**Barn feed pushing robot**

**Who needs it and why**
- Dairy farmers, whose cows toss feed out of reach along the fence. Someone now pushes it back several times a day.
- The farmer owns the robot, runs it unattended and pays for every repair.

**What it is**
- A self-driving battery vehicle that follows a feed fence and pushes forage back to the cows, on either side of a feed lane.

**Targets**
- Push: 1,770 N on damp concrete (assume a grip of 0.5 under rubber)
- One hour's work and at least 600 m per charge, on 24 V
- At most 1.3 m long, 1.3 m wide and 0.95 m high
- At most 700 kg, the limit of a farm loader
- Keeps scraping over smooth humps of 20 mm
- At most 400 N on a person in its way (ISO 3691-4), then it stops and frees them
- The body and the charging connection take a cow's shove of 300 N
- With no power, two people can roll it away with 500 N
- What scrapes the floor is replaced from outside, with hand tools

**Surroundings**
- Unheated barn: silage acid, manure, hay, frozen lumps and a weekly hosing

**Must fit**
- Magnetic guide strip in the floor, 12.7 × 3.2 mm
- Charging station, 24 V and 15 A: plus jaw above, minus jaw below. They close on contacts 22 mm apart over their outer faces, centred 787 mm above the floor, on the robot's left

**Business**
- 300 a year
- USD 11,000 to make, drives and batteries included

**Maker**
- A family sheet and plate metal shop
- No press tools or moulds for this product
- Two people assemble it, with hand tools and a hoist

---

## What the push asks for

At a grip of 0.5, 1,770 N needs 1,770 / 0.5 / 9.81 = 361 kg on the driven wheels before any margin. The push also lifts load off them, and a trailing wheel carries its share. I therefore aim at about 600 kg in all, under the 700 kg limit.

Covering 600 m in an hour needs 0.17 m/s; I take 0.2. The other cases are a bump, a cow's shove, a hump and a dead battery.

## A turning skirt around everything

| Choice | Taken | Rejected, and why |
|---|---|---|
| Moving feed | Round skirt, driven both ways | A fixed slanted blade serves one side of the lane only. An auger has open flights within reach of hooves and hands. |
| Carrying the skirt | Ring on rollers | A central spindle would stand where the batteries go. A slewing ring of 0.8 m bore strains the cost aim, and the farmer would replace it whole. |
| Weight | Frame of heavy plate | 300 kg of concrete fills 125 litres, a layer 184 mm deep across the whole deck. Steel needs 38 litres and is also the frame. |
| Sensing a bump | Whole cover floats | A sensing edge would be 3.7 m long, in hay and wash water. |

The skirt has sixteen flat sides, so the brake can fold it. It is 1,048 mm across flats. The cover's rim stands about 10 mm or more outside the scraper band, so a standing person meets the cover first. The machine leans forward 1.5°, so the band sweeps in front and clears behind.

## Grip and traction

Two driven wheels steer by their speed difference, and a caster follows. With the centre of mass an estimated 70 mm behind the axle, and about 15 kg resting on the band, moments about the caster leave some 455 kg on the drive wheels at full push. With about 90 N of band drag, the grip needed is 1,860 / 4,460 = 0.42.

- **Torque:** with the drag, each wheel needs 930 N × 0.127 m = 118 N m. A 375 W motor through 200:1 gives 179 N m, at 15 rpm or 0.2 m/s.
- **Bearings:** a wheel carries up to 2.6 kN. It stands 26 mm outside the outer 6006, which takes about 4.0 kN against a static rating of about 8 kN.
- **Frame:** side and base plates are 25.4 mm, cross walls 50.8 and the deck 31.75. The deck alone weighs about 117 kg.

## Turning the skirt, and letting it float

A 300 W motor drives through 115:1 and a 20-tooth pinion in a 172-tooth internal ring. It gives 673 N m at 3 rpm. Feed rubbing at 0.5 under full push takes 1,770 × 0.5 × 0.534 = 473 N m. The band moves at 0.17 m/s, close to the travel speed, and carries feed sideways.

Four rollers centre the carrier ring. The full push alone puts 1,770 / (2 cos 43°) = 1.2 kN on each of the front pair, and the pinion's tooth force adds to it in one direction of turning. The rear pair is eccentric, to take up wear. Four cam followers carry the ring and four hold it down.

Eight pins drive the skirt, which can rise 35 mm on them. A push 100 mm above the floor tips it with 1,770 × 0.28 = 496 N m. Springs of 120 N on each pin, with about 560 N of skirt weight, hold at least 630 N m.

The urethane band is 104 mm high and 10 thick, in two halves on 32 bolts. The bolts screw into strips behind the wall, through slots that let the band down 15 mm as it wears. All of this is done from outside.

## A cover that feels a bump

The cover stands on four rubber mounts, estimated at 21 N/mm together. It can move 19 mm every way, so the force reaches 21 × 19 = 399 N only at the end of the stroke. Beside each mount a proximity switch looks up at a screw head. The front pair drops out within 3 mm in a bump from ahead, the rear pair in one from behind. The robot should stand within 9 mm more, or 11 on a wet floor: 250 to 295 N. It then backs off slowly until the cover is centred.

## Materials and processes

With 300 a year and no press tools or moulds, flat and folded parts dominate.

| Pieces | Material | Process | What it asks of the shape |
|---|---|---|---|
| Skirt wall, cover, hatch | 304, 1.9 mm | Laser, brake | Flat facets, lap tabs, rivets |
| Cover feet, brackets, sensor guard | 304, 2.66 to 4.76 mm | Laser, brake | Straight bends |
| Frame | S235 plate | Flame or plasma cut, drill, weld | Tabs and notches locate the plates |
| Cover posts | S235 bar | Saw, drill, tap | Plain bar |
| Carrier ring; gear ring | S355; 450 HB wear steel | Laser | Flat plates, teeth cut through |
| Pinion | C45 | Hob, harden, grind | Hub beside the teeth |
| Axles, studs | 42CrMo4 | Turn | Round steps |
| Pin bushes; tongue | Acetal | Turn and slot; mill | No moulded features |
| Band | Urethane | Cut from sheet | Two flat strips, set warm |
| Control box | Aluminium 5052 | Laser, brake, weld | Mitred lips |

Motors, gearboxes, brakes, bearings, caster, tyres, batteries, pole caps, drivers and switches are bought.

## Power and leads

Four 12 V, 60 Ah batteries give 24 V and 120 Ah. They lie above the motors, between the wheels. The three motors draw about 20 + 20 + 16 = 56 A at rated load.

Nothing on the skirt needs power, so there is no slip ring. Drive leads rise behind the rear wall in cleats, at least 170 mm from the caster's swivel; its wheel sweeps 156. Every lead that enters the control box is plugged into its wall, and leads to the rear of the cover hang in slack loops.

The charging arm rises through the left flank of the cover, with copper contacts above and below an acetal tongue. A loose collar covers the gap round its post.

## Assembly and service

1. Weld, drill and coat the frame; fit drives, wheels and caster.
2. Fit the sensor bar, skirt drive, rollers and carrier.
3. Fit posts, batteries, pole caps and control box.
4. Lower the finished skirt over its pins; fit springs and the charging arm.
5. Lower the finished cover, whose forked plates drop over screws in the posts; fit the hatch.

The hatch opens onto the batteries, the control box and a lever that releases both brakes. The raised lever keeps the hatch open, and so the drives off.

Fitting takes two people, hand tools and the hoist, but tyres and self-clinching inserts need a press and must be pressed in beforehand.

## Check against the brief

| Target | Verdict |
|---|---|
| 1,770 N push | Torque met for a push on the centreline, 118 of 179 N m. Grip of 0.42 against 0.5 to be tested on a wet floor. From 75 mm off the centreline one wheel slips at 0.5; the feed's offset must be worked out, and weight added to suit |
| One hour, 600 m | 718 m at rated speed. 56 Ah of a nominal 120 at full load; to be tested in frost |
| Size | Met: 1,170 × 1,137 × 828 mm, within 1,300 × 1,300 × 950 |
| 700 kg | Met: 610 kg |
| 20 mm humps | Frame clears the floor by 25 mm and the skirt rises 35; to be tested. Short humps: missed. With the drive wheels on one, the band's front lifts 20 × 930 / 485 = 38 mm; the pins need downward travel too |
| 400 N on a person | Cover: to be tested from ahead. In reverse the band, 10 mm inside the rim, touches before the robot stands at 12 to 14, so it must reverse more slowly. **Skirt: missed.** It senses nothing, so a foot or a person lying down can meet the full push. Before release, the robot needs a safety-rated person detector that stops it before the skirt touches anyone, standing or lying. Its place and range are still to be worked out, and the model lacks it. Whether one can tell people from feed and from cows' heads at the fence must be tested |
| 300 N shove | Arm post and foot met: 300 N × 0.49 m gives 7 MPa in the post and about 55 in the foot; 304 yields at about 205. Tongue and cover to be tested |
| Rolling it unpowered | About 450 N estimated; to be tested |
| Band changed from outside | Met: 32 M8 screws and a hex key, one half at a time, as they also hold the ring behind |
| Guide strip | Sensor bar 29 mm above the floor; to be tested |
| Charging station | Height and spacing met: contacts 22 mm over their faces, centred at 787 mm. Screw heads on each leave the jaws its outer 33 mm; to be tested |
| Barn and hosing | Stainless outside, sealed control box, main fuse and disconnect, capped battery poles; to be tested |
| USD 11,000 | Not costed. Rollers instead of a slewing ring, plate as ballast, and folded panels serve it; the person detector counts against it |

There are three more weak spots, all still open. The underside is open where the wheels reach the floor, so a hose from below can wet the battery space. Rubber caps therefore insulate the battery poles, and the main fuse and disconnect have sealed housings. The motors, brakes and encoders have yet to be specified sealed. The ring that keeps the lower skirt round passes only about 4 mm above the caster's tyre, with the band let down and the skirt tipped; it has to sit higher. The arm's collar opens a slit at the end of the cover's stroke; its lap must grow from 12 mm to 21.

design.py (build123d, millimetres) builds the pieces and their assembly, and ends with product, the parts list, where each made piece names the folder of its shop programs. Part 1 of 5:

FILE: design.py
"""Barn feed pushing robot: a three-wheeled battery vehicle inside a turning, floating skirt, under a folded stainless cover.

Chassis coordinates: z along the skirt's axis from the band's lower edge, y forward, x to the robot's right.
"""

import math
from functools import cache

from build123d import *


# ---------------------------------------------------------------- stock
SKIN_T, SKIN_R = 1.9, 2  # 14 gauge stainless and its inside bend radius
BRACKET_T, BRACKET_R = 2.66, 2.7  # 12 gauge stainless
FOOT_T, FOOT_R = 3.42, 3.5  # 10 gauge stainless
HEAVY_T, HEAVY_R = 4.76, 6  # 3/16 inch stainless
GASKET_T, SPACER = 3, (5.3, 10, 2)  # closed-cell foam, and the rings in it that end its squeeze at a third
RIVET_D, RIVET_HOLE = 4.8, 5
CLEAR = {3: 3.4, 4: 4.5, 5: 5.5, 6: 6.6, 8: 9, 10: 11, 12: 13}  # ISO 273 clearance holes
CLINCH_HOLE = 6.4  # for an M5 self-clinching nut
STANDOFF_HOLE = 4.2  # for an M3 self-clinching standoff
PANEL_HOLE = 22.5  # IEC 60947-5-1 mounting hole
SOCKET_HOLE = {6: 6.3, 16: 16.3, 18: 18.3, 20: 20.3}  # by the thread of a gland, panel socket or switch
KEY_W, KEY_H, KEY_SUNK, KEY_ROOM = 8, 7, 4, 3.3  # DIN 6885 key for shafts of 22 to 30, and its depth in shaft and hub
DOWEL, DOWEL_DEPTH = (5, 24), 16  # ISO 8752 spring pin, and its blind holes
GROMMET_HOLE, BOARD_HOLE = 16, 3.2
RELIEF_W, RELIEF_DEPTH = 4.15, 1.4  # thread relief
SUNK_HEAD, SUNK_KEY = {6: 13.44, 8: 17.92}, {6: 4, 8: 5}  # ISO 10642
WASHER = {8: (8.4, 16, 1.6), 10: (10.5, 20, 2), 12: (13, 24, 2.5), 16: (17, 30, 3)}  # ISO 7089
SLIP, PRESS = 0.03, 0.02  # taken off a shaft that slides in, added to one that is pressed in

# ---------------------------------------------------------------- stance
TILT = 1.5  # the machine leans forward, so that the band sweeps the floor in front
LIFT = 14.3  # of the band's centre above the floor
LEAN = Pos(0, 0, LIFT) * Rot(-TILT, 0, 0)

# ---------------------------------------------------------------- skirt
FACETS, SEGMENTS = 16, 4
FACET = 360 / FACETS
SKIRT_APOTHEM = 524
SEAM_ANGLE = -126
JOINT_Z = 369  # where the tiers meet
SKIRT_BOTTOM, SKIRT_TOP = 45, 525  # behind the band and the rim
SKIRT_LAP, SKIRT_LIP = 30, 32
SEAM_RIVET_IN, LOWER_RIVET_Z, UPPER_RIVET_Z = 20, (125, 199, 273, 347), (393, 461)
LIP_RIVET_IN, LIP_RIVET_PITCH = 20, 120
FLANGE_T, FLANGE_R, FLANGE_RECESS = 3.04, 432, 3  # the skirt lifts off past the charging arm
FLANGE_Z = JOINT_Z - FLANGE_T / 2
BAND_H, BAND_T, BAND_R, BAND_HOLE = 104, 10, 10, 10
BAND_BOLT_Z, BAND_BOLT_PITCH = 83, 120
BAND_WEAR, BAND_SLOT_W = 15, 12  # the band can be let down so far in its slots, which leave each bolt 2 to either side
FENDER_D, FENDER_T = 30, 1.5
HOOP_R, HOOP_T, HOOP_Z = 489, 6.35, 162  # the ring that keeps the lower tier round; it passes above the caster's tyre, also with the band let down and the skirt tipped
STRIP_W, STRIP_BOTTOM, STRIP_TOP = 146, 68, HOOP_Z + 12  # its tapped strips, one behind each facet
STRIP_SEAT, STRIP_PLAY = 2.5, 0.2  # the notches that locate them for welding
HOOP_GAP, SPLICE_R, SPLICE_W, SPLICE_HOLE, SPLICE_ANGLES = 6, 502, 24, 13, (2.2, 12)  # its quarters are bolted together where the skirt's wall puts them
SPLICE_T = 9.53  # 3/8 inch stainless
SPLICE_WASHER = (8.4, 23, 4)  # DIN 6340

# ---------------------------------------------------------------- cover
RIM_BOTTOM, RIM_TOP = 504, 583
RIM = [Vector(x, y, RIM_TOP) for x, y in ((0, 601), (428, 425), (568, 84), (526, -294), (253, -567))]  # right half, nose to tail
RIDGE = Vector(219, 125, 784)
HATCH_SLOPE, SHOULDER_Y, TAIL_Y = 7.5, -244, -535
LAP, LAP_INSET, LEDGE = 22, 7, 18
CORNER_GAP, RELIEF_R, HINGE_GAP = 1.2, 4, 3.5
RIVET_IN = 11  # of a rivet row from its seam
NOSE_RIVET_ROW, TAIL_RIVET_ROW = (33, 52, 8), (21, 50, 5)  # first, pitch, count
RIM_RIVET_Z = (RIM_BOTTOM + 14, RIM_TOP - 14)
FRONT_FOOT_RIVETS = [(226, 217), (226, 286), (226, 355)]
REAR_FOOT_RIVETS = [(231, -317), (231, -357), (260, -352), (300, -350)]
FRONT_LIGHT, REAR_LIGHT = [(190, 316), (134, 440)], [(208, -372), (122, -487)]  # the line that each lies on
LIGHT_PITCH, LENS_L, LENS_W, LIGHT_DEPTH = 145, 118, 27, 14
LEDS, LED_PITCH, LED_D = 8, 13, 7
BUTTON_PITCH, BUTTON_DROP = 40, 38
PLATE_MARGIN, PLATE_FOOT, PLATE_CORNER, PLATE_SCREW_IN = 17, 108, 20, 22
WINDOW_IN, WINDOW_CORNER = 20, 50
HINGE_L, HINGE_LEAF, HINGE_T, KNUCKLE_D, KNUCKLES, HINGE_SUNK = 380, 24, 1.5, 6, 9, 1.5
HINGE_RIVET_PITCH, HINGE_RIVET_IN = 102, 15
STOP_BACK, GUARD_D, GUARD_H, KNOB_D, KNOB_TRAVEL = 42, 62, 36, 40, 4
HANDLE_BACK, HANDLE_L, HANDLE_H, HANDLE_W, HANDLE_PITCH = 540, 174, 39, 26, 140
CATCH_BACK, CATCH_PITCH = 590, 36
CATCH_T, CATCH_R, CATCH_W, CATCH_DROP, CATCH_LEG, CATCH_NOSE, CATCH_LEAD_IN = 0.61, 2.5, 54, 28, 16, (2.1, -4.4), 25
RIB_L, RIB_LEG, RIB_AT, RIB_SPLAY = 480, 20, (105, -278), 11  # under the hatch
STAY_RIVET_X, STAY_BACK, STAY_RIVET_PITCH = 176, 88, 26
STAY_X, STAY_EYE_W, STAY_DROP, STAY_ANCHOR, HATCH_OPEN = 184, 16, 34, (-245, 690), 80
STAY_TUBE_L, STAY_TUBE_D, STAY_ROD_D = 170, 15, 6
FOOT_Z, FRONT_WEB_X, REAR_WEB_Y = 630, 208, -300

# ---------------------------------------------------------------- bumper: the cover floats on four rubber mounts, each beside a switch that looks up at a screw's head
STROKE = 19  # every way; driving at 0.2 m/s, the switches drop out within 3, and the robot stands within 9 more, 11 on a wet floor
MOUNT_D, MOUNT_FREE, MOUNT_SAG = 30, 40, 2  # four give 21 N/mm, so the whole stroke stays within the 400 N of ISO 3691-4, and sink so far under the cover
MOUNT_H, MOUNT_STUD, MOUNT_AF, MOUNT_PLATE = MOUNT_FREE - MOUNT_SAG, 20, 27, 2
FRONT_MOUNT, REAR_MOUNT = (178, 300), (220, -240)
POST_BAR, POST_H, POST_BACK, POST_DOWEL_PITCH = (25.4, 50.8), 272, 15, 36  # it stands so much nearer the hatch than its mount
FORK_Z, FORK_PITCH, FORK_W, FORK_LEG = 549, 28, 10, 50  # the switch plate's leg, which drops over two screws in the post
SWITCH_OFF, SWITCH_GAP, TARGET_DROP, SWITCH_PLATE_W = 40, 3.5, 12, 84
TARGET_OFF = SWITCH_OFF - 2  # off centre, so that the front pair trips early from ahead and the rear pair from behind
PROP_OFF, PROP_GAP = 32, 2.5  # of the screw that keeps a leaned-on cover off its switch

# ---------------------------------------------------------------- charging arm
ARM_X, ARM_Y, ARM_TOP = -327, -20, 783
ARM_W, ARM_L, ARM_WALL, ARM_CORNER = 63.5, 101.6, 3.175, 6  # box section 4 x 2 1/2 x 1/8 inch
ARM_GAP, COLLAR_PLAY, COLLAR_LAP = STROKE + 0.5, 1.5, 12  # round the post; ISO 13857 lets a slot of 20 lie 120 from what moves
TONGUE_OUT, TONGUE_W, TONGUE_FLAT, TONGUE_T, TONGUE_BEVEL = 63, 84, 46, 19, 20
CONTACT_T, CONTACT_WING, CONTACT_SCREW, WING_SCREW_X, WING_SCREW_Y = 1.52, 17, (-48, -10), (-45, -57), 32
CONTACT_TAIL, CONTACT_DIVE, TAIL_SLOT, TAIL_SLOT_DEPTH = 12, -36, 14.3, 10.5
TONGUE_SINK, TONGUE_ROOT, TONGUE_TAP_DEPTH, ARM_NOTCH = 2, 4, {3: 8.5, 5: 14}, (TONGUE_W + 2, 17.2, 4)
TERMINAL_X, TERMINAL_Y, LUG_T, LUG_L = -18, 10, 1, 18
ARM_SCREW_X, ARM_SCREW_Y, ANTENNA_X, ANTENNA_D, ANTENNA_H = -6, 24, 19.5, 19, 9
ARM_FOOT, ARM_FOOT_T, ARM_BOLTS, ARM_OUTLET_Z = (120, 112), 6.35, (92, 80), 130
ARM_DRAIN_D = 13  # through the deck, under the post

# ---------------------------------------------------------------- frame: its heavy plate gives the wheels their grip
FRAME_W, FRAME_FRONT, FRAME_REAR, FRAME_BOTTOM = 582, 253, -195, 18
BASE_T, SIDE_T, WALL_T, DECK_T = 25.4, 25.4, 50.8, 31.75
TAB, TAB_PLAY, BASE_TAB_Y, WALL_TAB_Z, DECK_TAB_Y, DECK_TAB_H = 80, 1.5, -70, 200, 140, 20  # tabs and notches locate the plates for welding
EYE_PITCH = 430  # of the four lifting eyes, which stand over the walls
DECK_Z, DECK_R = 290, 465
WELL_W, FRAME_L, FRAME_Y = FRAME_W - 2 * SIDE_T, FRAME_FRONT - FRAME_REAR, (FRAME_FRONT + FRAME_REAR) / 2
WELL_L, FLOOR_Z, SOFFIT_Z = FRAME_L - 2 * WALL_T, FRAME_BOTTOM + BASE_T, DECK_Z - DECK_T
DRAIN_D, DRAIN_PITCH = 50, 400
LEDGE_BAR, LEDGE_L, SHELF_Z, SHELF_T, SHELF_SCREW_X = 25.4, 480, 176, 6.35, 200
WAY_X, WAY_L, WALL_WAY, DECK_WAY_Y, DECK_WAY_W = 150, 76, (400, 105), -222, 48  # ways for the cables, outside the caster's sweep
RISER_X = {"encoder": -21, "brake": -7, "motor": 7, "outer": 21}  # from WAY_X; the outer way takes the skirt motor's lead or the release cable
CLEAT, CLEAT_WAY_D, CLEAT_SCREW_PITCH, CLEAT_TAP_DEPTH = (84, 16, 36), 9.2, 68, 22
CLEAT_Y, CLEAT_Z, SKIRT_CLEAT, CLEAT_RISE = -80, 190, (-235, 126), FRAME_REAR - DECK_WAY_Y  # on the base, and behind the rear wall
SLOT_GUARD, SLOT_GUARD_R, SLOT_GUARD_T, GUARD_SLIT = (86, 76), 8, 3, (62, 16)
BATTERY, BATTERY_GAP, POLE_X, POLE_Y, POLE_H = (260, 168, 179), 1.5, 105, 50, 8
POLE_D, POLE_CAP_T, POLE_CAP_SLOT = 16, 2.5, 10  # the caps' slots pass leads of 9
STRAP_W, STRAP_FOOT, STRAP_GAP, STRAP_STUD_PITCH = 60, 36, 5, 100
PAD_L, PAD_T, PAD_SQUEEZE, PAD_PITCH = 40, 6, 2, 260
BATTERY_X, BATTERY_TOP = (BATTERY[0] + BATTERY_GAP) / 2, SHELF_Z + SHELF_T + BATTERY[2]
STRAP_BOLT_Y, STRAP_H = WELL_L / 2 + STRAP_GAP + 24, BATTERY_TOP + PAD_T - PAD_SQUEEZE + BRACKET_T - DECK_Z

# ---------------------------------------------------------------- traction: places along an axle count from the side plate's inner face
TRACK, AXLE_Y, TYRE_D, TYRE_W, HUB_D = 720, 86, 254, 101.6, 165.1  # press-on tyre 10 x 4 x 6 1/2
AXLE_Z = (TYRE_D / 2 - LIFT + AXLE_Y * math.sin(math.radians(TILT))) / math.cos(math.radians(TILT))
WHEEL_AT = (TRACK - WELL_W) / 2
PILOT_D, PILOT_L, DRIVE_PCD = 70, 5, 95
GEARBOX_D, GEARBOX_L, MOTOR_D, MOTOR_L, BRAKE_L, ENCODER_L = 112, 100, 97, 100, 32, 18
MOTOR_FLANGE, MOTOR_FLANGE_T, MOTOR_BOLTS, MOTOR_PILOT_D, MOTOR_SHAFT_D = (100, 100), 8, (82, 82), 50, 14
TRACTION_RATIO, SKIRT_RATIO, MOTOR_RPM = 200, 115, 3000
BRAKE_D, YOKE_BORE, YOKE_T, YOKE_W, YOKE_L, YOKE_PIN, YOKE_SWING = 84, 89, 4, 12, 80, 6, 10  # each brake's hand release
AXLE_D, AXLE_BEARING, SEAL = 30, (30, 55, 13), (35, 47, 7)  # 6006 and DIN 3760
HOUSING_FLANGE_D, HOUSING_FLANGE_T, BEARING_END, HOUSING_END = 114, 12, 75, 85
SPIGOT_END, CIRCLIP_AT, CIRCLIP_GROOVE = 6.5, 11, (58, 2.15)  # the spigot clears the gearbox's pilot in the thinnest plate; groove to DIN 472
CIRCLIP_BORE, CIRCLIP_T, CIRCLIP_GAP = 48, 2, 16
BEARING_START = CIRCLIP_AT + CIRCLIP_GROOVE[1]
AXLE_IN, AXLE_COLLAR_D, HUB_FROM, HUB_TO, HUB_RECESS_D = 43, 36, 87, 137, 135
INNER_KEY, OUTER_KEY, PINION_KEY = (-20, 40), (112, 45), (31, 28)  # middle and length; the axle has two of each, opposite one another
END_WASHER_D, END_WASHER_T, LOCK_WASHER, TYRE_BAND_T = 45, 6.35, (10.7, 16.6, 2), 5
HUB_SHOULDER, HUB_KNURL = (170, 3), (8, 48)  # across and thick; from and to, counted from the shoulder
CASTER_Y, CASTER_H, CASTER_D, CASTER_W, CASTER_TRAIL = -341, 245, 200, 50, 55
CASTER_ROOM = 172  # round the swivel, enough for a trail of 65
CASTER_PLATE, CASTER_HOLES, CASTER_PAD = (135, 110, 6), (105, 80), (146, 120)  # EN 12532 top plate
CASTER_PAD_T = LIFT + SOFFIT_Z / math.cos(math.radians(TILT)) - CASTER_Y * math.tan(math.radians(TILT)) - CASTER_H

# ---------------------------------------------------------------- carrier and skirt drive
CARRIER_IN, CARRIER_OUT, RING_T, CARRIER_Z = 405, 485, 12.7, 352
PIN_THREAD, PIN_TAIL_HOLE = 12, 12.5
PINS, PIN_CIRCLE, PIN_D, PIN_HOLE, PIN_AF, PIN_TAIL, FLOAT = 8, 460, 16, 19, 25.4, 26, 35
BUSH_D, BUSH_PLAY, BUSH_COLLAR, BUSH_GROOVE, BUSH_BARB, BUSH_RAMP = 24, 0.2, (36, 4), 3.15, 0.5, 3
BUSH_SLOT_W, BUSH_SLOT_DEPTH = 4.76, 22  # two cross slots from the collar's end
# Eight springs of 4.8 N/mm press the skirt onto the pins' hexagons with 120 N each. With its weight they hold 630 N m; the full push, 100 above the floor, tips it with 500.
SPRING_D, SPRING_WIRE, SPRING_COILS, SPRING_FREE, SPRING_L = 36, 3.5, 8, 110, 85
PIN_WASHER, PIN_TAP_DEPTH = (8.4, 40, 2), 36  # its screw bites before the spring bears, and draws it down
BUSH_Z = FLANGE_Z + FLANGE_T
PIN_COLLAR, PIN_TOP = FLANGE_Z - BUSH_COLLAR[1] - CARRIER_Z, BUSH_Z + SPRING_L - CARRIER_Z
SKIRT_ANGLE = SEAM_ANGLE + FACET / 2
CARRIER_ANGLE = SKIRT_ANGLE - math.degrees((PIN_HOLE - PIN_D - SLIP) / 2 / PIN_CIRCLE)  # the pins lead by their play, and drive
MODULE, RING_TEETH, PINION_TEETH, BACKLASH, PRESSURE_ANGLE = 5, 172, 20, 0.8, 20
GEAR_OUT, PINION_ANGLE, PINION_HUB_D, PINION_BORE = 478, 205, 50, 25
PINION_FROM, PINION_TEETH_FROM, PINION_TO = 14, 28, 48  # above the deck
PINION_AT = Vector(MODULE * (RING_TEETH - PINION_TEETH) / 2, 0, DECK_Z).rotate(Axis.Z, PINION_ANGLE)
SKIRT_GEARBOX_D, SKIRT_MOTOR_D, SKIRT_MOTOR_L, SKIRT_PILOT_D, SKIRT_PCD = 100, 90, 110, 60, 82
DRIVE_PLATE, DRIVE_PLATE_T, DRIVE_BOLTS, DRIVE_DOWELS = (152, 112), 12.7, (116, 80), [(66, 22), (66, -22)]
HOOD_BACK, HOOD_FRONT, HOOD_W, HOOD_H, HOOD_HEM = -60, 15, 124, 56, 11  # over the pinion, with x toward the ring
HOOD_TONGUE, HOOD_FOOT_W, HOOD_SCREW_X, HOOD_SCREW_PITCH = (36, 33), 54, -70, 32
ROLLER_ANGLES, ROLLER_D, KEEPER_D, ROLLER_BEARING = (47, 133, 221, 319), 50, 44, (15, 35, 11)  # 6202
ROLLER_LIP, STUD_AF, STUD_THREAD, STUD_TAIL, KEEPER_T, KEEPER_GAP = 3, 31.75, 16, 26, 5, 1
ROLLER_PLAY = (0, 0, 0.5, 0.5)  # the feed presses the carrier against the front pair; the rear pair is set to this where the ring is tightest
STUD_THROW, STUD_SHANK = 1.5, (18, 30)  # the rear pair's studs are eccentric, and are drawn at the middle of their range
ROLLER_H = 2 * ROLLER_BEARING[2] + ROLLER_LIP
STUD_H = CARRIER_Z - ROLLER_H - DECK_Z
ROLLER_AT = [Vector(CARRIER_IN - ROLLER_D / 2 - play, 0, DECK_Z).rotate(Axis.Z, a) for a, play in zip(ROLLER_ANGLES, ROLLER_PLAY)]
FOLLOWER_ANGLES, FOLLOWER_D, FOLLOWER_W, FOLLOWER_STUD, FOLLOWER_GAP = (37, 143, 230, 310), 30, 14, (12, 25), 0.3  # cam followers KRE30
FOLLOWER_COLLAR, FOLLOWER_THROW = (15, 11), 0.5  # their eccentric collars, drawn at the middle of their range: each pair is set from 12 to 14 apart, to suit the plate
FOLLOWER_BLOCK, FOLLOWER_FACE, BLOCK_SCREW_PITCH = (15.875, 50.8, 92), CARRIER_IN - 3, 32
FOLLOWER_Z = (CARRIER_Z - RING_T - FOLLOWER_D / 2 - DECK_Z, CARRIER_Z + FOLLOWER_GAP + FOLLOWER_D / 2 - DECK_Z)  # under and over the carrier

# ---------------------------------------------------------------- electrics: places in the box are seen through its lid, from its back's middle
BOX, BOX_T, BOX_R, BOX_LIP, BOX_SEAM = (344, 266, 128), 2.28, 2.5, 22, 0.3
LID_AT = BOX[2] + SPACER[2]
BOX_BACK_Y, BOX_Z = -318, 532  # all screws of its lid lie above the batteries
BOX_AT = Plane((0, BOX_BACK_Y, BOX_Z), x_dir=(-1, 0, 0), z_dir=(0, 1, 0)).location
LID_SCREWS = [(u, s * (BOX[1] / 2 + 13)) for u in (-140, 0, 140) for s in (1, -1)] + [(s * (BOX[0] / 2 + 13), 0) for s in (1, -1)]
POWER_ROW, DRIVE_ROW = 43, DECK_WAY_Y - BOX_BACK_Y  # of panel sockets in the box's floor
ENCODER_U, BRAKE_U, MOTOR_U, OUTER_U = 55, 85, 115, 145
PLUS_U, MINUS_U, CHARGE_MINUS_U, CHARGE_PLUS_U = 40, 70, 100, 130
INLET_OUT, INLET_IN, REAR_INLET, COAX_INLET = 16, 12, (-6, 4), (-100, 63)
HATCH_SWITCH, HATCH_SWITCH_H = (-30, 70), 61  # in the box's roof; its face lies 7 under the shut hatch
RELEASE_AT, RELEASE_FOOT, RELEASE_STUDS = (0, 29), (100, 46), [(-38, -16), (38, 16)]  # the brakes' release lever, on the box's roof
RELEASE_PIVOT, RELEASE_CRANK, RELEASE_BAR, RELEASE_L, RELEASE_SWING = 26, (-14, 12), (6, 14), 150, 90  # raised, it keeps the hatch open, and so the drives off
REAR_JUNCTION_V, FRONT_JUNCTION_Y, JUNCTION_PITCH, JUNCTION_H = 70, 345, 21, 34
LOOP_DROP = 30  # the cover's rear leads hang so far under their plugs, and follow its stroke
UNIT_AT = {"traction": (-92, 52), "skirt": (-95, -62), "fuses": (-24, -70), "contactor": (PLUS_U - 18, -45), "busbar": (MINUS_U, -40), "diode": ((CHARGE_MINUS_U + CHARGE_PLUS_U) / 2, -55)}
DRIVER_HOLES, EAR_PITCH, EAR_T = (124, 124), {"skirt": 88, "fuses": 80, "contactor": 78, "busbar": 100, "diode": 62, "junction": 170}, 4
SOCKET_H = 50  # of the terminals of the units in the box
SOCKETS = {
    "traction": {"left motor": (39, -52), "plus": (13, -52), "minus": (-13, -52), "right motor": (-39, -52), "left encoder": (39, -5), "right encoder": (-39, -5), "bus in": (30, 45), "bus out": (0, 10)},
    "skirt": {"motor": (22, -20), "plus": (22, 16), "minus": (0, -2), "bus": (-22, 16)},
    "fuses": {"skirt in": (0, -24), "skirt out": (0, -8), "logic in": (0, 8), "logic out": (0, 24)},
    "contactor": {"battery": (18, -20), "charger": (18, 0), "logic": (18, 20), "skirt": (-18, -20), "traction": (-18, 0), "coil": (-8, 20)},
    "busbar": {"battery": (0, -32), "charger": (0, -16), "skirt": (0, 0), "traction": (0, 16), "logic": (0, 32)},
    "diode": {"minus in": (-15, -12), "plus in": (15, -12), "minus": (12, 12), "plus": (-12, 12)},
}
STAND_W, STAND_H, STAND_FOOT, STAND_BOLT_X, STAND_STUDS = 320, 172, 42, 125, [(u, v) for u in (-145, 145) for v in (-118, -85)]
STAND_WINDOW, STAND_WINDOW_Z = (240, 70), 68  # for a hand to reach the plugs
BOARD, BOARD_T, BOARD_AT, BOARD_MODULE, STANDOFF_H = (170, 104), 1.6, (80, 76), (22, 12), 12
BOARD_HOLES = [(u, v) for u in (-79, 0, 79) for v in (-45, 45)]
BOARD_SOCKETS = {"supply": (58, -42), "coil": (-58, -42), "left brake": (18, -42), "right brake": (-18, -42), "bus": (-75, 24.5), "front": (-22, 43), "rear": (-75, -24), "hatch": (-60, 43)}
SENSOR_Y, SENSOR_Z, SENSOR_BOX, SENSOR_POCKET, SENSOR_SEAT, SENSOR_FLOOR = 280, 23, (194, 40, 28), (160, 32), 10, 7
SENSOR_BOARD, SENSOR_HOLE_PITCH, SENSOR_SCREW_PITCH, HALLS, HALL_PITCH = (155, 30), 144, 177, 16, 8.5
SENSOR_CORNER, SENSOR_WELL, SENSOR_WELL_Y, SENSOR_BOARD_R = 3.5, (130, 12), 7.5, 3
SENSOR_SOCKET, SENSOR_BRACKET_H, SENSOR_BOLT_X, SENSOR_BOLT_Z, SENSOR_ADJUST = (0, 6), 66, 60, 104, 10
SENSOR_LID, SENSOR_GLAND_Y, SENSOR_TAP_DEPTH = SENSOR_BOX[2] + SPACER[2], 4, {3: 8.8, 5: 18}
PLOUGH_X, PLOUGH_EAR, PLOUGH_TIP, PLOUGH_Z, PLOUGH_BOLT = 155, 48, 405, (22, 80), (185, 58)  # the guard ahead of the sensor bar
CLIP_X, CLIP_Y, CLIP_OFF = 305, (90, -100), 15


# ================================================================ geometry
def half_section(*points):
    """The (radius, height) outline of a turned piece, to be revolved about Z."""
    with BuildSketch(Plane.XZ) as section:
        Polygon(*points, align=None)
    return section.sketch


def drum(d, z0, z1, at=(0, 0), mode=Mode.ADD):
    """An upright cylinder from z0 to z1."""
    with Locations((*at, (z0 + z1) / 2)):
        Cylinder(d / 2, abs(z1 - z0), mode=mode)


def block(size, z0, z1, at=(0, 0), mode=Mode.ADD):
    """An upright box from z0 to z1."""
    with Locations((*at, (z0 + z1) / 2)):
        Box(*size, abs(z1 - z0), mode=mode)


def hexagon(af, z0, z1, mode=Mode.ADD):
    """A hexagon prism, af across its flats."""
    with BuildSketch(Plane.XY.offset(z0)) as outline:
        RegularPolygon(af / 2, 6, major_radius=False)
    extrude(outline.sketch, z1 - z0, mode=mode)


def pierce(places, d, depth=8):
    """Holes square to a sheet."""
    with Locations(*places):
        Hole(d / 2, depth)


def grid(pitch, at=(0, 0)):
    return [(at[0] + i * pitch[0] / 2, at[1] + j * pitch[1] / 2) for i in (1, -1) for j in (1, -1)]


def pair(pitch, at=(0, 0), upright=False):
    return [(at[0], at[1] + s * pitch / 2) if upright else (at[0] + s * pitch / 2, at[1]) for s in (1, -1)]


def bolt_circle(pcd):
    return grid((pcd / math.sqrt(2), pcd / math.sqrt(2)))


def polar(r, angle):
    return tuple(Vector(r, 0).rotate(Axis.Z, angle))[:2]


def opposite(v):
    return Vector(-v.X, v.Y, v.Z)


def mirrored(places):
    """The same places on the robot's other side."""
    return [Plane(opposite(p.origin), x_dir=opposite(p.x_dir), z_dir=opposite(p.z_dir)).location for p in map(Plane, places)]


def both(places):
    return [*places, *mirrored(places)]


def meet(*planes):
    """The point that three planes share."""
    a, b, c = (p.z_dir for p in planes)
    spans = (b.cross(c), c.cross(a), a.cross(b))
    return sum((s * p.z_dir.dot(p.origin) for s, p in zip(spans, planes)), Vector()) / a.dot(spans[0])


def onto(plane, x, y):
    """The point of a plane above (x, y)."""
    return meet(plane, Plane.YZ.offset(x), Plane.ZX.offset(y))


def outward(a, b, c):
    """The plane of three points on the cover, facing away from the robot's middle."""
    normal = (b - a).cross(c - a)
    return Plane(a, x_dir=b - a, z_dir=normal if normal.dot(a - Vector(0, 0, RIM_BOTTOM)) > 0 else -normal)


# ================================================================ sheet metal
class Wall:
    """A flat part of a folded sheet: a convex outline on its outer face. The metal lies behind the normal."""

    def __init__(self, normal, *corners):
        corners = [Vector(c) for c in corners]
        self.normal, self.middle = Vector(normal).normalized(), sum(corners, Vector()) / len(corners)
        self.limits = [self.limit(a, b - a) for a, b in zip(corners, corners[1:] + corners[:1])]

    @property
    def plane(self):
        return Plane(self.middle, z_dir=self.normal)

    def limit(self, point, along):
        """An edge, as a point on it and the direction that leads off the wall."""
        out = along.cross(self.normal).normalized()
        return point, out if out.dot(point - self.middle) > 0 else -out

    def edge(self, point, along):
        """The number of the edge that runs nearest to a line."""
        out = self.limit(point, along)[1]
        return max(range(len(self.limits)), key=lambda k: self.limits[k][1].dot(out))

    def trim(self, a, b, by):
        """Sets the edge from a to b back."""
        k = self.edge(a, b - a)
        point, out = self.limits[k]
        self.limits[k] = (point - out * by, out)
        return self

    def inset(self, by):
        self.limits = [(point - out * by, out) for point, out in self.limits]
        return self

    def lap(self, a, b, width=LAP, inset=LAP_INSET):
        """A tab of the next panel that lies under this wall's edge from a to b."""
        tab = Wall(self.normal, *(c - self.normal * SKIN_T for c in self.corners())).inset(inset).trim(a, b, -inset)
        point, out = tab.limit(a - self.normal * SKIN_T, b - a)
        tab.limits.append((point - out * width, -out))
        return Wall(self.normal, *tab.corners())

    def corners(self):
        ring = [self.plane.from_local_coords(p) for p in ((-2000, -2000), (2000, -2000), (2000, 2000), (-2000, 2000))]
        for point, out in self.limits:
            kept = []
            for a, b in zip(ring, ring[1:] + ring[:1]):
                da, db = (a - point).dot(out), (b - point).dot(out)
                if da <= 0:
                    kept.append(a)
                if da * db < 0:
                    kept.append(a + (b - a) * (da / (da - db)))
            ring = kept
        return ring

    def face(self, corner_r=0):
        face = Face(Wire.make_polygon(self.corners()))
        return face.fillet_2d(corner_r, face.vertices()) if corner_r else face

    def row(self, a, b, inside, distances):
        """Places on the outer face, along the edge from a to b and inside it."""
        along, out = (b - a).normalized(), self.limit(a, b - a)[1]
        return [Plane(a + along * d - out * inside, x_dir=along, z_dir=self.normal).location for d in distances]


def fold(thickness, radius, *bends, reliefs=()):
    """Adds a folded sheet to the part. Each bend is a pair of walls, which end where its radius begins; reliefs are corners where bends meet."""
    axes, faces = [], {}
    for a, b in bends:
        depth = radius + thickness if (b.middle - a.middle).dot(a.normal) < 0 else -radius
        along = a.normal.cross(b.normal).normalized()
        point = meet(a.plane.offset(-depth), b.plane.offset(-depth), Plane(a.middle, z_dir=along))
        for wall in (a, b):
            wall.limits[wall.edge(point, along)] = wall.limit(point + wall.normal * depth, along)
        axes.append((point, along, depth))
    for wall in dict.fromkeys(w for bend in bends for w in bend):
        faces[wall] = wall.face()
        for corner in (c for c in reliefs if abs((c - wall.middle).dot(wall.normal)) < 1e-6):
            faces[wall] = (faces[wall] - Face(Wire.make_circle(RELIEF_R, Plane(corner, z_dir=wall.normal)))).face()
    solids = [Solid.extrude(face, wall.normal * -thickness) for wall, face in faces.items()]
    for (a, b), (point, along, depth) in zip(bends, axes):
        ends = [[c.dot(along) for c in (Vector(v) - point for v in faces[w].vertices()) if c.cross(along).length < abs(depth) + 1e-6] for w in (a, b)]
        start, stop = (point + along * s for s in (max(map(min, ends)), min(map(max, ends))))
        root = Face(Wire.make_polygon([p + a.normal * r for p, r in ((start, depth), (stop, depth), (stop, depth - thickness), (start, depth - thickness))]))
        solids.append(Solid.revolve(root, a.normal.get_angle(b.normal), Axis(point, along)))
    add(solids)


def strip(y0, y1, *points):
    """The walls of a strip from y0 to y1 whose outer face runs through (x, z) points, with the metal on its right."""
    return [Wall((z0 - z1, 0, x1 - x0), (x0, y0, z0), (x1, y0, z1), (x1, y1, z1), (x0, y1, z0)) for (x0, z0), (x1, z1) in zip(points, points[1:])]


def chain(walls):
    return list(zip(walls, walls[1:]))


# ================================================================ skirt
def facet_point(k, across, z, inside=0):
    """A point on facet k, counted anticlockwise from the one that faces +x."""
    return Vector(SKIRT_APOTHEM - inside, across, z).rotate(Axis.Z, k * FACET)


def facet_place(k, across, z, inside=0):
    return Plane(facet_point(k, across, z, inside), x_dir=(0, 0, 1), z_dir=Vector(1, 0).rotate(Axis.Z, k * FACET)).location


def half_facet(inside=0):
    return (SKIRT_APOTHEM - inside) * math.tan(math.radians(FACET / 2))


def facet_wall(k, z0, z1, inside=0, start=None, end=None):
    start, end = -half_facet(inside) if start is None else start, half_facet(inside) if end is None else end
    return Wall(Vector(1, 0).rotate(Axis.Z, k * FACET), *(facet_point(k, s, z, inside) for s, z in ((start, z0), (end, z0), (end, z1), (start, z1))))


def seam_rivets(k, heights):
    return [facet_place(k, SEAM_RIVET_IN - half_facet(), z) for z in heights]


def band_bolts(facets, inside=0):
    return [facet_place(k, s * BAND_BOLT_PITCH / 2, BAND_BOLT_Z, inside) for k in facets for s in (-1, 1)]


def lip_rivets(facets, z):
    return [Location(facet_point(k, s * LIP_RIVET_PITCH / 2, z, LIP_RIVET_IN)) for k in facets for s in (-1, 1)]


def skirt_segment(free_z, joint_z, rivet_z):
    """Four facets, each with a lip toward the tier joint, and a tab that tucks behind the next segment."""
    count, way = FACETS // SEGMENTS, math.copysign(1, joint_z - free_z)
    facets = [facet_wall(k, free_z, joint_z) for k in range(count)]
    tab = facet_wall(count, free_z, joint_z - way * 6, SKIN_T, end=SKIRT_LAP - half_facet())
    edges = [(s * (half_facet(inside) - gap), inside) for s, inside, gap in ((-1, 0, 2.5), (1, 0, 2.5), (1, SKIRT_LIP, 6), (-1, SKIRT_LIP, 6))]
    lips = [Wall((0, 0, way), *(facet_point(k, s, joint_z, inside) for s, inside in edges)) for k in range(count)]
    lips[-1].trim(facet_point(count - 1, half_facet(), joint_z), facet_point(count - 1, half_facet(SKIRT_LIP), joint_z, SKIRT_LIP), 5)
    fold(SKIN_T, SKIN_R, *chain([*facets, tab]), *zip(facets, lips))
    pierce(seam_rivets(0, rivet_z) + seam_rivets(count, rivet_z) + lip_rivets(range(count), joint_z), RIVET_HOLE)


def make_lower_segment():
    with BuildPart() as segment:
        skirt_segment(SKIRT_BOTTOM, FLANGE_Z, LOWER_RIVET_Z)
        with BuildSketch(*map(Plane, band_bolts(range(FACETS // SEGMENTS)))):
            SlotCenterPoint((-BAND_WEAR / 2, 0), (0, 0), BAND_SLOT_W)
        extrude(amount=2 * SKIN_T, both=True, mode=Mode.SUBTRACT)
    return segment.part


def make_upper_segment():
    with BuildPart() as segment:
        skirt_segment(SKIRT_TOP, FLANGE_Z + FLANGE_T, UPPER_RIVET_Z)
    return segment.part


def make_flange_sector():
    """A quarter of the inward flange that lies between the tiers and rides on the drive pins."""
    count = FACETS // SEGMENTS
    with BuildPart() as sector:
        with BuildSketch():
            edge = [facet_point(k, half_facet(FLANGE_RECESS), 0, FLANGE_RECESS) for k in range(-1, count)]
            Polygon(Vector(1, 0).rotate(Axis.Z, (count - 1) * FACET / 2), *edge, align=None)
            Circle(FLANGE_R, mode=Mode.SUBTRACT)
            with PolarLocations(PIN_CIRCLE, PINS):
                Circle((BUSH_D + BUSH_PLAY) / 2, mode=Mode.SUBTRACT)
        extrude(amount=FLANGE_T)
        pierce(lip_rivets(range(count), 0), RIVET_HOLE)
    return sector.part


def make_pin_bush():
    """Snaps up into the flange with four fingers, and slides on a drive pin; its collar carries the skirt on the pin's hexagon, and its sleeve guides the spring and ends the rise. Drawn from the flange's top."""
    bore, r, collar = PIN_HOLE / 2, BUSH_D / 2, BUSH_COLLAR[0] / 2
    foot, barb, top = -FLANGE_T - BUSH_COLLAR[1], BUSH_GROOVE - FLANGE_T, SPRING_L - FLOAT
    with BuildPart() as bush:
        revolve(half_section((bore, foot), (collar - 0.5, foot), (collar, foot + 0.5), (collar, -FLANGE_T), (r, -FLANGE_T), (r, barb), (r + BUSH_BARB, barb), (r + BUSH_BARB, barb + 0.5),
                             (r, barb + BUSH_RAMP), (r, top - 0.5), (r - 0.5, top), (bore, top)), Axis.Z)
        with BuildSketch(Plane.XY.offset(foot)):
            for angle in (0, 90):
                Rectangle(2 * BUSH_COLLAR[0], BUSH_SLOT_W, rotation=angle)
        extrude(amount=BUSH_SLOT_DEPTH, mode=Mode.SUBTRACT)
    return bush.part


def make_pin_spring():
    with BuildPart() as spring:
        drum(SPRING_D, 0, SPRING_L)
        Hole(SPRING_D / 2 - SPRING_WIRE)
    return spring.part


SPLICE_SCREWS = [polar(SPLICE_R, s * angle) for s in (1, -1) for angle in SPLICE_ANGLES]  # about a joint on +x


def make_hoop_sector():
    """A quarter of the hoop, with a notch for each of its nut strips; its cut ends pass the seams' laps and rivets."""
    count, back, half = FACETS // SEGMENTS, SKIN_T + HEAVY_T, (STRIP_W + STRIP_PLAY) / 2
    notch = ((-half, back - STRIP_SEAT), (-half, back), (half, back), (half, back - STRIP_SEAT))
    edge = [facet_point(k, across, 0, inside) for k in range(count) for across, inside in notch][1:-1]
    start, end = ((facet_point(k - 1, half, 0, back) + facet_point(k, -half, 0, back)) / 2 for k in (0, count))
    with BuildPart() as sector:
        with BuildSketch():
            Polygon((0, 0), start, *edge, end, align=None)
            Circle(HOOP_R, mode=Mode.SUBTRACT)
            with Locations(*(Rot(0, 0, (k - 0.5) * FACET) for k in (0, count))):
                Rectangle(3 * SKIRT_APOTHEM, HOOP_GAP, mode=Mode.SUBTRACT)
                with Locations(*SPLICE_SCREWS):
                    Circle(SPLICE_HOLE / 2, mode=Mode.SUBTRACT)
        extrude(amount=HOOP_T)
    return sector.part


def make_hoop_splice():
    """Joins two quarters of the hoop, once the band's bolts have drawn them against the wall."""
    reach = SPLICE_ANGLES[-1] + 0.5
    with BuildPart() as splice:
        with BuildSketch():
            SlotArc(Edge.make_three_point_arc(*(polar(SPLICE_R, s * reach) for s in (-1, 0, 1))), SPLICE_W)
        extrude(amount=SPLICE_T)
        pierce(SPLICE_SCREWS, 8, SPLICE_T)  # M8
    return splice.part


def make_nut_strip():
    """Takes two band bolts, so that the band is set and changed from outside; the whole hoop slides down with it. Drawn from the bolts' line, x upward."""
    with BuildPart() as nut_strip:
        block((STRIP_TOP - STRIP_BOTTOM, STRIP_W), -HEAVY_T, 0, ((STRIP_TOP + STRIP_BOTTOM) / 2 - BAND_BOLT_Z, 0))
        pierce(pair(BAND_BOLT_PITCH, upright=True), 8)  # M8
    return nut_strip.part


def make_band_half():
    """The urethane scraper, from the middle of one facet to the middle of the opposite one."""
    last = FACETS // 2
    with BuildPart() as band:
        walls = [facet_wall(k, 0, BAND_H, -BAND_T, start=0.5 if k == 0 else None, end=-0.5 if k == last else None) for k in range(last + 1)]
        fold(BAND_T, BAND_R, *chain(walls))
        pierce(band_bolts(range(last + 1))[1:-1], BAND_HOLE, 2 * BAND_T)
    return band.part


# ================================================================ cover
HATCH_AT = Pos(0, RIDGE.Y, RIDGE.Z) * Rot(HATCH_SLOPE, 0, 0)  # on the hatch's top, at the ridge
SHOULDER = meet(Plane(HATCH_AT), outward(RIM[2], RIM[3], RIDGE), Plane.ZX.offset(SHOULDER_Y))
TAIL = meet(Plane(HATCH_AT), outward(RIM[3], RIM[4], SHOULDER), Plane.ZX.offset(TAIL_Y))
DOWN = Vector(0, 0, RIM_BOTTOM - RIM_TOP)
SLOPES = {
    "bow": (RIDGE, opposite(RIDGE), RIM[0]),
    "cheek": (RIM[0], RIM[1], RIDGE),
    "other cheek": (RIM[0], opposite(RIM[1]), opposite(RIDGE)),
    "wing": (RIM[1], RIM[2], RIDGE),
    "flank": (RIM[2], RIM[3], SHOULDER, RIDGE),
    "quarter": (RIM[3], RIM[4], TAIL, SHOULDER),
    "other quarter": tuple(map(opposite, (RIM[3], RIM[4], TAIL, SHOULDER))),
    "stern": (RIM[4], opposite(RIM[4]), opposite(TAIL), TAIL),
    "top": (RIDGE, SHOULDER, TAIL, opposite(TAIL), opposite(SHOULDER), opposite(RIDGE)),
}


def slope(name):
    return Wall(outward(*SLOPES[name][:3]).z_dir, *SLOPES[name])


def rim(a, b):
    """The upright rim under the edge from a to b."""
    return Wall(outward(a, b, b + DOWN).z_dir, a, b, b + DOWN, a + DOWN)


def rim_flange(a, b):
    return rim(a, b).trim(a, a + DOWN, CORNER_GAP).trim(b, b + DOWN, CORNER_GAP)


def rim_tab(corner, toward):
    """A tab behind the rim, beside a corner."""
    return rim(corner, toward).lap(corner, corner + DOWN, inset=5)


def rim_rivets(corner, toward):
    return rim(corner, toward).row(corner, corner + DOWN, RIVET_IN, [RIM_TOP - z for z in RIM_RIVET_Z])


def ledge(a, b):
    """A strip under the hatch's edge, for it to rest on."""
    tab = slope("top").lap(a, b, LEDGE)
    return tab.trim(RIDGE, opposite(RIDGE), HINGE_LEAF) if a == RIDGE else tab


def mitred(wall, corner, before, after):
    """Cuts a ledge short of the line that halves the hatch's corner."""
    point, out = wall.limit(corner, (before - corner).normalized() + (after - corner).normalized())
    wall.limits.append((point - out * 4, out))
    return wall


def on_slope(name, points):
    plane = slope(name).plane
    return [Plane(onto(plane, *p), z_dir=plane.z_dir).location for p in points]


def light_place(name, line):
    a, b = (onto(slope(name).plane, *p) for p in line)
    return Plane((a + b) / 2, x_dir=b - a, z_dir=slope(name).normal).location


def spaced(first, pitch, count):
    return [first + k * pitch for k in range(count)]


def access_outline(inset=0):
    """The access plate's outline on the right flank."""
    return slope("flank").inset(PLATE_MARGIN + inset).trim(RIM[2], RIM[3], PLATE_FOOT - PLATE_MARGIN)


NOSE_RIVETS = slope("cheek").row(RIDGE, RIM[1], RIVET_IN, spaced(*NOSE_RIVET_ROW)) + rim_rivets(RIM[1], RIM[0])
TAIL_RIVETS = slope("quarter").row(TAIL, RIM[4], RIVET_IN, spaced(*TAIL_RIVET_ROW)) + rim_rivets(RIM[4], RIM[3])
CORNER_NEIGHBOURS = {0: (opposite(RIM[1]), RIM[1]), 2: (RIM[1], RIM[3]), 3: (RIM[2], RIM[4])}
CORNER_RIVETS = {k: [p for toward in beside for p in rim_rivets(RIM[k], toward)] for k, beside in CORNER_NEIGHBOURS.items()}
HINGE_RIVETS = slope("bow").row(RIDGE, opposite(RIDGE), HINGE_RIVET_IN, spaced(RIDGE.X - HINGE_RIVET_PITCH, HINGE_RIVET_PITCH, 3))
FOOT_RIVETS = {"front": on_slope("cheek", FRONT_FOOT_RIVETS), "rear": on_slope("quarter", REAR_FOOT_RIVETS)}
LIGHTS = {"front": light_place("cheek", FRONT_LIGHT), "rear": light_place("quarter", REAR_LIGHT)}
PLATE_SCREWS = [Plane(c, z_dir=slope("flank").normal).location for c in access_outline(PLATE_SCREW_IN).corners()]
BUTTONS = slope("stern").row(TAIL, opposite(TAIL), BUTTON_DROP, spaced(TAIL.X - BUTTON_PITCH / 2, BUTTON_PITCH, 2))

STAY_RIVETS = pair(STAY_RIVET_PITCH, (STAY_RIVET_X, -STAY_BACK), upright=True) + pair(STAY_RIVET_PITCH, (-STAY_RIVET_X, -STAY_BACK), upright=True)


def light_cutouts(places):
    with Locations(*places):
        Box(LENS_L + 1, LENS_W + 1, 8, mode=Mode.SUBTRACT)
    pierce([place * Pos(*p) for place in places for p in pair(LIGHT_PITCH)], CLEAR[4])


def make_nose_panel():
    bow, right, left = slope("bow").trim(RIDGE, opposite(RIDGE), HINGE_GAP), slope("cheek"), slope("other cheek")
    with BuildPart() as panel:
        fold(SKIN_T, SKIN_R, (bow, right), (bow, left), (right, rim_flange(RIM[0], RIM[1])), (left, rim_flange(RIM[0], opposite(RIM[1]))), reliefs=RIM[:1])
        pierce(both(NOSE_RIVETS + FOOT_RIVETS["front"]) + CORNER_RIVETS[0] + HINGE_RIVETS, RIVET_HOLE)
        light_cutouts(both([LIGHTS["front"]]))
    return panel.part


@cache
def make_right_panel():
    wing, flank, quarter = slope("wing"), slope("flank"), slope("quarter")
    rims = [rim_flange(RIM[k], RIM[k + 1]) for k in (1, 2, 3)]
    ledges = [mitred(ledge(a, b), SHOULDER, RIDGE, TAIL) for a, b in ((RIDGE, SHOULDER), (SHOULDER, TAIL))]
    ledges[1] = mitred(ledges[1], TAIL, SHOULDER, opposite(TAIL))
    with BuildPart() as panel:
        fold(SKIN_T, SKIN_R, (flank, wing), (flank, quarter), *zip((wing, flank, quarter), rims), *zip((flank, quarter), ledges),
             (wing, slope("cheek").lap(RIDGE, RIM[1])), (rims[0], rim_tab(RIM[1], RIM[0])), reliefs=RIM[2:4])
        pierce(NOSE_RIVETS + TAIL_RIVETS + CORNER_RIVETS[2] + CORNER_RIVETS[3] + FOOT_RIVETS["rear"], RIVET_HOLE)
        light_cutouts([LIGHTS["rear"]])
        extrude(access_outline(WINDOW_IN).face(WINDOW_CORNER), SKIN_T, both=True, mode=Mode.SUBTRACT)
        pierce(PLATE_SCREWS, CLINCH_HOLE)
    return panel.part


def make_left_panel():
    with BuildPart() as panel:
        add(make_right_panel().mirror(Plane.YZ))
    return panel.part


def make_rear_panel():
    stern, skirt = slope("stern"), rim(RIM[4], opposite(RIM[4]))
    shelf = mitred(mitred(slope("top").lap(TAIL, opposite(TAIL), LEDGE), TAIL, SHOULDER, opposite(TAIL)), opposite(TAIL), opposite(SHOULDER), TAIL)
    with BuildPart() as panel:
        fold(SKIN_T, SKIN_R, (stern, skirt), (stern, shelf),
             (stern, slope("quarter").lap(TAIL, RIM[4])), (stern, slope("other quarter").lap(opposite(TAIL), opposite(RIM[4]))),
             (skirt, rim_tab(RIM[4], RIM[3])), (skirt, rim_tab(opposite(RIM[4]), opposite(RIM[3]))))
        pierce(both(TAIL_RIVETS), RIVET_HOLE)
        pierce(BUTTONS, PANEL_HOLE)
    return panel.part


def rim_corner(k):
    """The angle behind two rim flanges that meet."""
    with BuildPart() as corner:
        fold(SKIN_T, SKIN_R + 2, [rim_tab(RIM[k], toward) for toward in CORNER_NEIGHBOURS[k]])
        pierce(CORNER_RIVETS[k], RIVET_HOLE)
    return corner.part


def make_nose_corner():
    return rim_corner(0)


def make_side_corner():
    return rim_corner(2)


def make_quarter_corner():
    return rim_corner(3)


def make_access_plate():
    with BuildPart() as plate:
        extrude(access_outline().face(PLATE_CORNER), SKIN_T, dir=slope("flank").normal)
        pierce(PLATE_SCREWS, CLEAR[5])
    return plate.part


def round_the_post(gap, layer):
    """What lies within a gap of the charging post, in the middle of the first or second sheet on the left flank."""
    plane = slope("flank").plane.offset((layer - 0.5) * SKIN_T)
    corners = [onto(plane, i * (ARM_W / 2 + gap) - ARM_X, j * (ARM_L / 2 + gap) + ARM_Y) for i, j in ((-1, -1), (1, -1), (1, 1), (-1, 1))]
    return Wall(opposite(plane.z_dir), *map(opposite, corners)).face(ARM_CORNER + gap)


def make_arm_plate():
    """The left access plate; it is hooked over the tongue once the cover is on, and leaves the cover its stroke round the post."""
    with BuildPart() as plate:
        add(make_access_plate().mirror(Plane.YZ))
        extrude(round_the_post(ARM_GAP, 1), SKIN_T, both=True, mode=Mode.SUBTRACT)
    return plate.part


def make_arm_collar():
    """Hugs the post and lies loose on the arm plate, which slides under it; it keeps hay and wash water out of the gap."""
    with BuildPart() as collar:
        extrude(round_the_post(ARM_GAP + COLLAR_LAP, 2), SKIN_T / 2, both=True)
        extrude(round_the_post(COLLAR_PLAY, 2), SKIN_T, both=True, mode=Mode.SUBTRACT)
    return collar.part


def make_hatch():
    outline = slope("top").inset(1).trim(RIDGE, opposite(RIDGE), HINGE_GAP - 1)
    with BuildPart() as hatch:
        with BuildSketch() as blank:
            Polygon(*((p.X, p.Y) for p in map(Plane(HATCH_AT).to_local_coords, outline.corners())), align=None)
            fillet(blank.vertices(), 3)
        extrude(amount=SKIN_T, dir=(0, 0, -1))
        pierce([(0, -STOP_BACK)], PANEL_HOLE)
        pierce(pair(HANDLE_PITCH, (0, -HANDLE_BACK)), CLEAR[8])
        pierce(STAY_RIVETS + pair(CATCH_PITCH, (0, -CATCH_BACK)), RIVET_HOLE)
    return hatch.part


def make_hatch_catch():
    """A looped leaf spring under the hatch, from its rivets along +x, whose nose snaps under the rear ledge and presses on it at 45 degrees."""
    edge = (TAIL - RIDGE).dot(-Plane(HATCH_AT).y_dir) - LEDGE - CATCH_BACK
    leg, nose_x, nose_z = edge - CATCH_LEG, edge + CATCH_NOSE[0], CATCH_NOSE[1]
    heel, ramp = nose_x - (CATCH_DROP + nose_z) * math.tan(math.radians(CATCH_LEAD_IN)), -1 - nose_z
    with BuildPart() as catch:
        fold(CATCH_T, CATCH_R, *chain(strip(-CATCH_W / 2, CATCH_W / 2, (-10, 0), (leg, 0), (leg, -CATCH_DROP), (heel, -CATCH_DROP), (nose_x, nose_z), (nose_x - ramp, nose_z + ramp))))
        pierce(pair(CATCH_PITCH, upright=True), RIVET_HOLE, 2)
    return catch.part


def make_hatch_rib():
    """An angle that is spot welded under the hatch, from the hinge to the handle."""
    with BuildPart() as rib:
        fold(SKIN_T, SKIN_R, *chain(strip(-RIB_L / 2, RIB_L / 2, (-RIB_LEG / 2, 0), (RIB_LEG / 2, 0), (RIB_LEG / 2, -RIB_LEG))))
    return rib.part


def make_stay_bracket():
    """An angle under the hatch; its origin lies between its rivets."""
    web = STAY_X + STAY_EYE_W / 2 + BRACKET_T - STAY_RIVET_X
    with BuildPart() as bracket:
        fold(BRACKET_T, BRACKET_R, *chain(strip(-23, 23, (-10, 0), (web, 0), (web, SKIN_T - STAY_DROP - 11))))
        pierce(pair(STAY_RIVET_PITCH, upright=True), RIVET_HOLE)
        pierce([Pos(web, 0, SKIN_T - STAY_DROP) * Rot(0, 90, 0)], CLEAR[6])
    return bracket.part


def foot_flange(name, outline):
    under = slope(name).plane.offset(-SKIN_T)
    return Wall(under.z_dir, *(onto(under, *p) for p in outline))


@cache
def make_right_front_foot():
    """A Z that is riveted under the nose and stands on a rubber mount; its sole carries the switch's target, and reaches over the prop screw."""
    x, (mount_x, mount_y), y0, y1 = FRONT_WEB_X, FRONT_MOUNT, FRONT_FOOT_RIVETS[0][1] - 14, FRONT_FOOT_RIVETS[-1][1] + 14
    flange = foot_flange("cheek", [(x, y0), (x + 30, y0), (x + 30, y1), (x, y1)])
    heel, prop_y, toe = mount_y - 45, mount_y + SWITCH_OFF, mount_x - PROP_OFF - STROKE
    web = Wall((-1, 0, 0), onto(flange.plane, x, y0), onto(flange.plane, x, y1), (x, y1, FOOT_Z), (x, heel, FOOT_Z), onto(flange.plane, x, y0) - Vector(0, 0, 25))
    sole = Wall((0, 0, 1), *((*p, FOOT_Z) for p in ((x, heel), (x, y1), (toe, prop_y + STROKE), (toe, prop_y - STROKE), (mount_x - MOUNT_D / 2, mount_y - MOUNT_D / 2))))
    with BuildPart() as foot:
        fold(FOOT_T, FOOT_R, (web, flange), (web, sole))
        pierce(FOOT_RIVETS["front"], RIVET_HOLE)
        pierce([(*FRONT_MOUNT, FOOT_Z)], CLEAR[8])
        pierce([(mount_x, mount_y + TARGET_OFF, FOOT_Z)], CLEAR[6])
    return foot.part


def make_left_front_foot():
    with BuildPart() as foot:
        add(make_right_front_foot().mirror(Plane.YZ))
    return foot.part


@cache
def make_right_rear_foot():
    """A Z under the quarter, with an ear for the hatch's gas spring."""
    y, (ear_y, ear_z), ear_x, x0, x1 = REAR_WEB_Y, STAY_ANCHOR, STAY_X + STAY_EYE_W / 2 + FOOT_T, 230, 276
    flange = foot_flange("quarter", [(x0, y), (x1, y), (312, -340), (312, -366), (221, -366), (221, -315)])
    web = Wall((0, 1, 0), onto(flange.plane, x0, y), onto(flange.plane, x1, y), (x1, y, FOOT_Z), (x0, y, FOOT_Z))
    mount_x, mount_y = REAR_MOUNT
    prop_y, toe = mount_y - SWITCH_OFF, mount_y + MOUNT_D / 2 + 2
    sole = Wall((0, 0, 1), *((*p, FOOT_Z) for p in ((x0 - 14, y), (x1, y), (x1, prop_y + STROKE), (mount_x + MOUNT_D / 2, toe), (ear_x, toe), (ear_x, ear_y - 25))))
    ear = Wall((1, 0, 0), (ear_x, ear_y - 25, FOOT_Z), (ear_x, toe, FOOT_Z), (ear_x, ear_y + 11, ear_z + 11), (ear_x, ear_y - 11, ear_z + 11))
    with BuildPart() as foot:
        fold(FOOT_T, FOOT_R, (web, flange), (web, sole), (sole, ear))
        pierce(FOOT_RIVETS["rear"], RIVET_HOLE)
        pierce([(*REAR_MOUNT, FOOT_Z)], CLEAR[8])
        pierce([(mount_x, mount_y - TARGET_OFF, FOOT_Z)], CLEAR[6])
        pierce([Pos(ear_x, ear_y, ear_z) * Rot(0, 90, 0)], CLEAR[6])
    return foot.part


def make_left_rear_foot():
    with BuildPart() as foot:
        add(make_right_rear_foot().mirror(Plane.YZ))
    return foot.part


# ================================================================ frame, welded from heavy plate
MOUNTS = [Pos(s * x, y, FOOT_Z - FOOT_T - MOUNT_H) * Rot(0, 0, math.copysign(90, y)) for x, y in (FRONT_MOUNT, REAR_MOUNT) for s in (1, -1)]  # x points away from the hatch
POSTS = [at * Pos(-POST_BACK, 0, DECK_Z - at.position.Z) for at in MOUNTS]
POST_DOWELS = pair(POST_DOWEL_PITCH, upright=True)
DRIVE_SEAT = Pos(PINION_AT) * Rot(0, 0, PINION_ANGLE)
BLOCKS = [Rot(0, 0, angle) * Pos(FOLLOWER_FACE, 0, DECK_Z) for angle in FOLLOWER_ANGLES]
BLOCK_SCREWS = pair(BLOCK_SCREW_PITCH, (-FOLLOWER_BLOCK[0] / 2, 0), upright=True)
ECCENTRICS = [Pos(p) * Rot(0, 0, angle) for p, angle, play in zip(ROLLER_AT, ROLLER_ANGLES, ROLLER_PLAY) if play]
FIXED_STUDS = [(p.X, p.Y) for p, play in zip(ROLLER_AT, ROLLER_PLAY) if not play]
HOLDING_SCREWS = pair(DRIVE_PCD)
EYES = grid((EYE_PITCH, FRAME_L - WALL_T), (0, FRAME_Y))
STRAP_BOLTS = grid((2 * BATTERY_X, 2 * STRAP_BOLT_Y), (0, FRAME_Y))
SHELF_SCREWS = grid((2 * SHELF_SCREW_X, WELL_L - LEDGE_BAR))
STAND_BOLTS = pair(2 * STAND_BOLT_X, (0, BOX_BACK_Y - STAND_FOOT + 15))
CLIPS = [(CLIP_X, y) for y in CLIP_Y]
FLOOR_CLEATS = pair(2 * WAY_X, (0, CLEAT_Y))
WALL_CLEATS = [*(Pos(*p) for p in pair(2 * WAY_X, (0, CLEAT_Z))), Pos(*SKIRT_CLEAT) * Rot(0, 0, 90)]  # seen from behind
CLEAT_SCREWS = pair(CLEAT_SCREW_PITCH)


def in_plan(frames, points):
    """The (x, y) of points that are given in each of the frames."""
    return [tuple((frame * Pos(*p)).position)[:2] for frame in frames for p in points]


def make_base_plate():
    """Drains at its low end, and is hollowed for the caster at the other."""
    with BuildPart() as plate:
        block((WELL_W, FRAME_L), 0, BASE_T)
        block((FRAME_W, TAB), 0, BASE_T, (0, BASE_TAB_Y - FRAME_Y))
        drum(2 * CASTER_ROOM, 0, BASE_T, (0, CASTER_Y - FRAME_Y), Mode.SUBTRACT)
        with Locations(*pair(DRAIN_PITCH, (0, WELL_L / 2 - DRAIN_D / 2 - 5))):
            Hole(DRAIN_D / 2)
        with Locations((0, -FRAME_Y, BASE_T)), Locations(*FLOOR_CLEATS), Locations(*CLEAT_SCREWS):
            Hole(6 / 2, CLEAT_TAP_DEPTH)  # M6
    return plate.part


def make_side_plate():
    """Drawn about the axle. One bore centres the gearbox from inside and the axle housing from outside; countersunk on both faces, it serves either side."""
    notch = TAB + 2 * TAB_PLAY
    with BuildPart() as plate:
        block((FRAME_L, SOFFIT_Z - FRAME_BOTTOM), 0, SIDE_T, (FRAME_Y - AXLE_Y, (SOFFIT_Z + FRAME_BOTTOM) / 2 - AXLE_Z))
        block((TAB, 2 * DECK_TAB_H), 0, SIDE_T, (DECK_TAB_Y - AXLE_Y, SOFFIT_Z - AXLE_Z))
        block((notch, 2 * (BASE_T + TAB_PLAY)), 0, SIDE_T, (BASE_TAB_Y - AXLE_Y, FRAME_BOTTOM - AXLE_Z), Mode.SUBTRACT)
        for end in (FRAME_FRONT, FRAME_REAR):
            block((2 * (WALL_T + TAB_PLAY), notch), 0, SIDE_T, (end - AXLE_Y, WALL_TAB_Z - AXLE_Z), Mode.SUBTRACT)
        Hole(PILOT_D / 2)
        with Locations(*bolt_circle(DRIVE_PCD)):
            Hole(CLEAR[10] / 2)
        with Locations(Plane.XY.offset(SIDE_T), Plane.XY.rotated((180, 0, 0))), Locations(*HOLDING_SCREWS):
            CounterSinkHole(CLEAR[8] / 2, SUNK_HEAD[8] / 2, SIDE_T, counter_sink_angle=90)
    return plate.part


def wall_blank():
    """A cross wall with its tabs, drawn from the middle of its lower inner edge, y upward."""
    block((WELL_W, SOFFIT_Z - FLOOR_Z), 0, WALL_T, (0, (SOFFIT_Z - FLOOR_Z) / 2))
    block((FRAME_W, TAB), 0, WALL_T, (0, WALL_TAB_Z - FLOOR_Z))
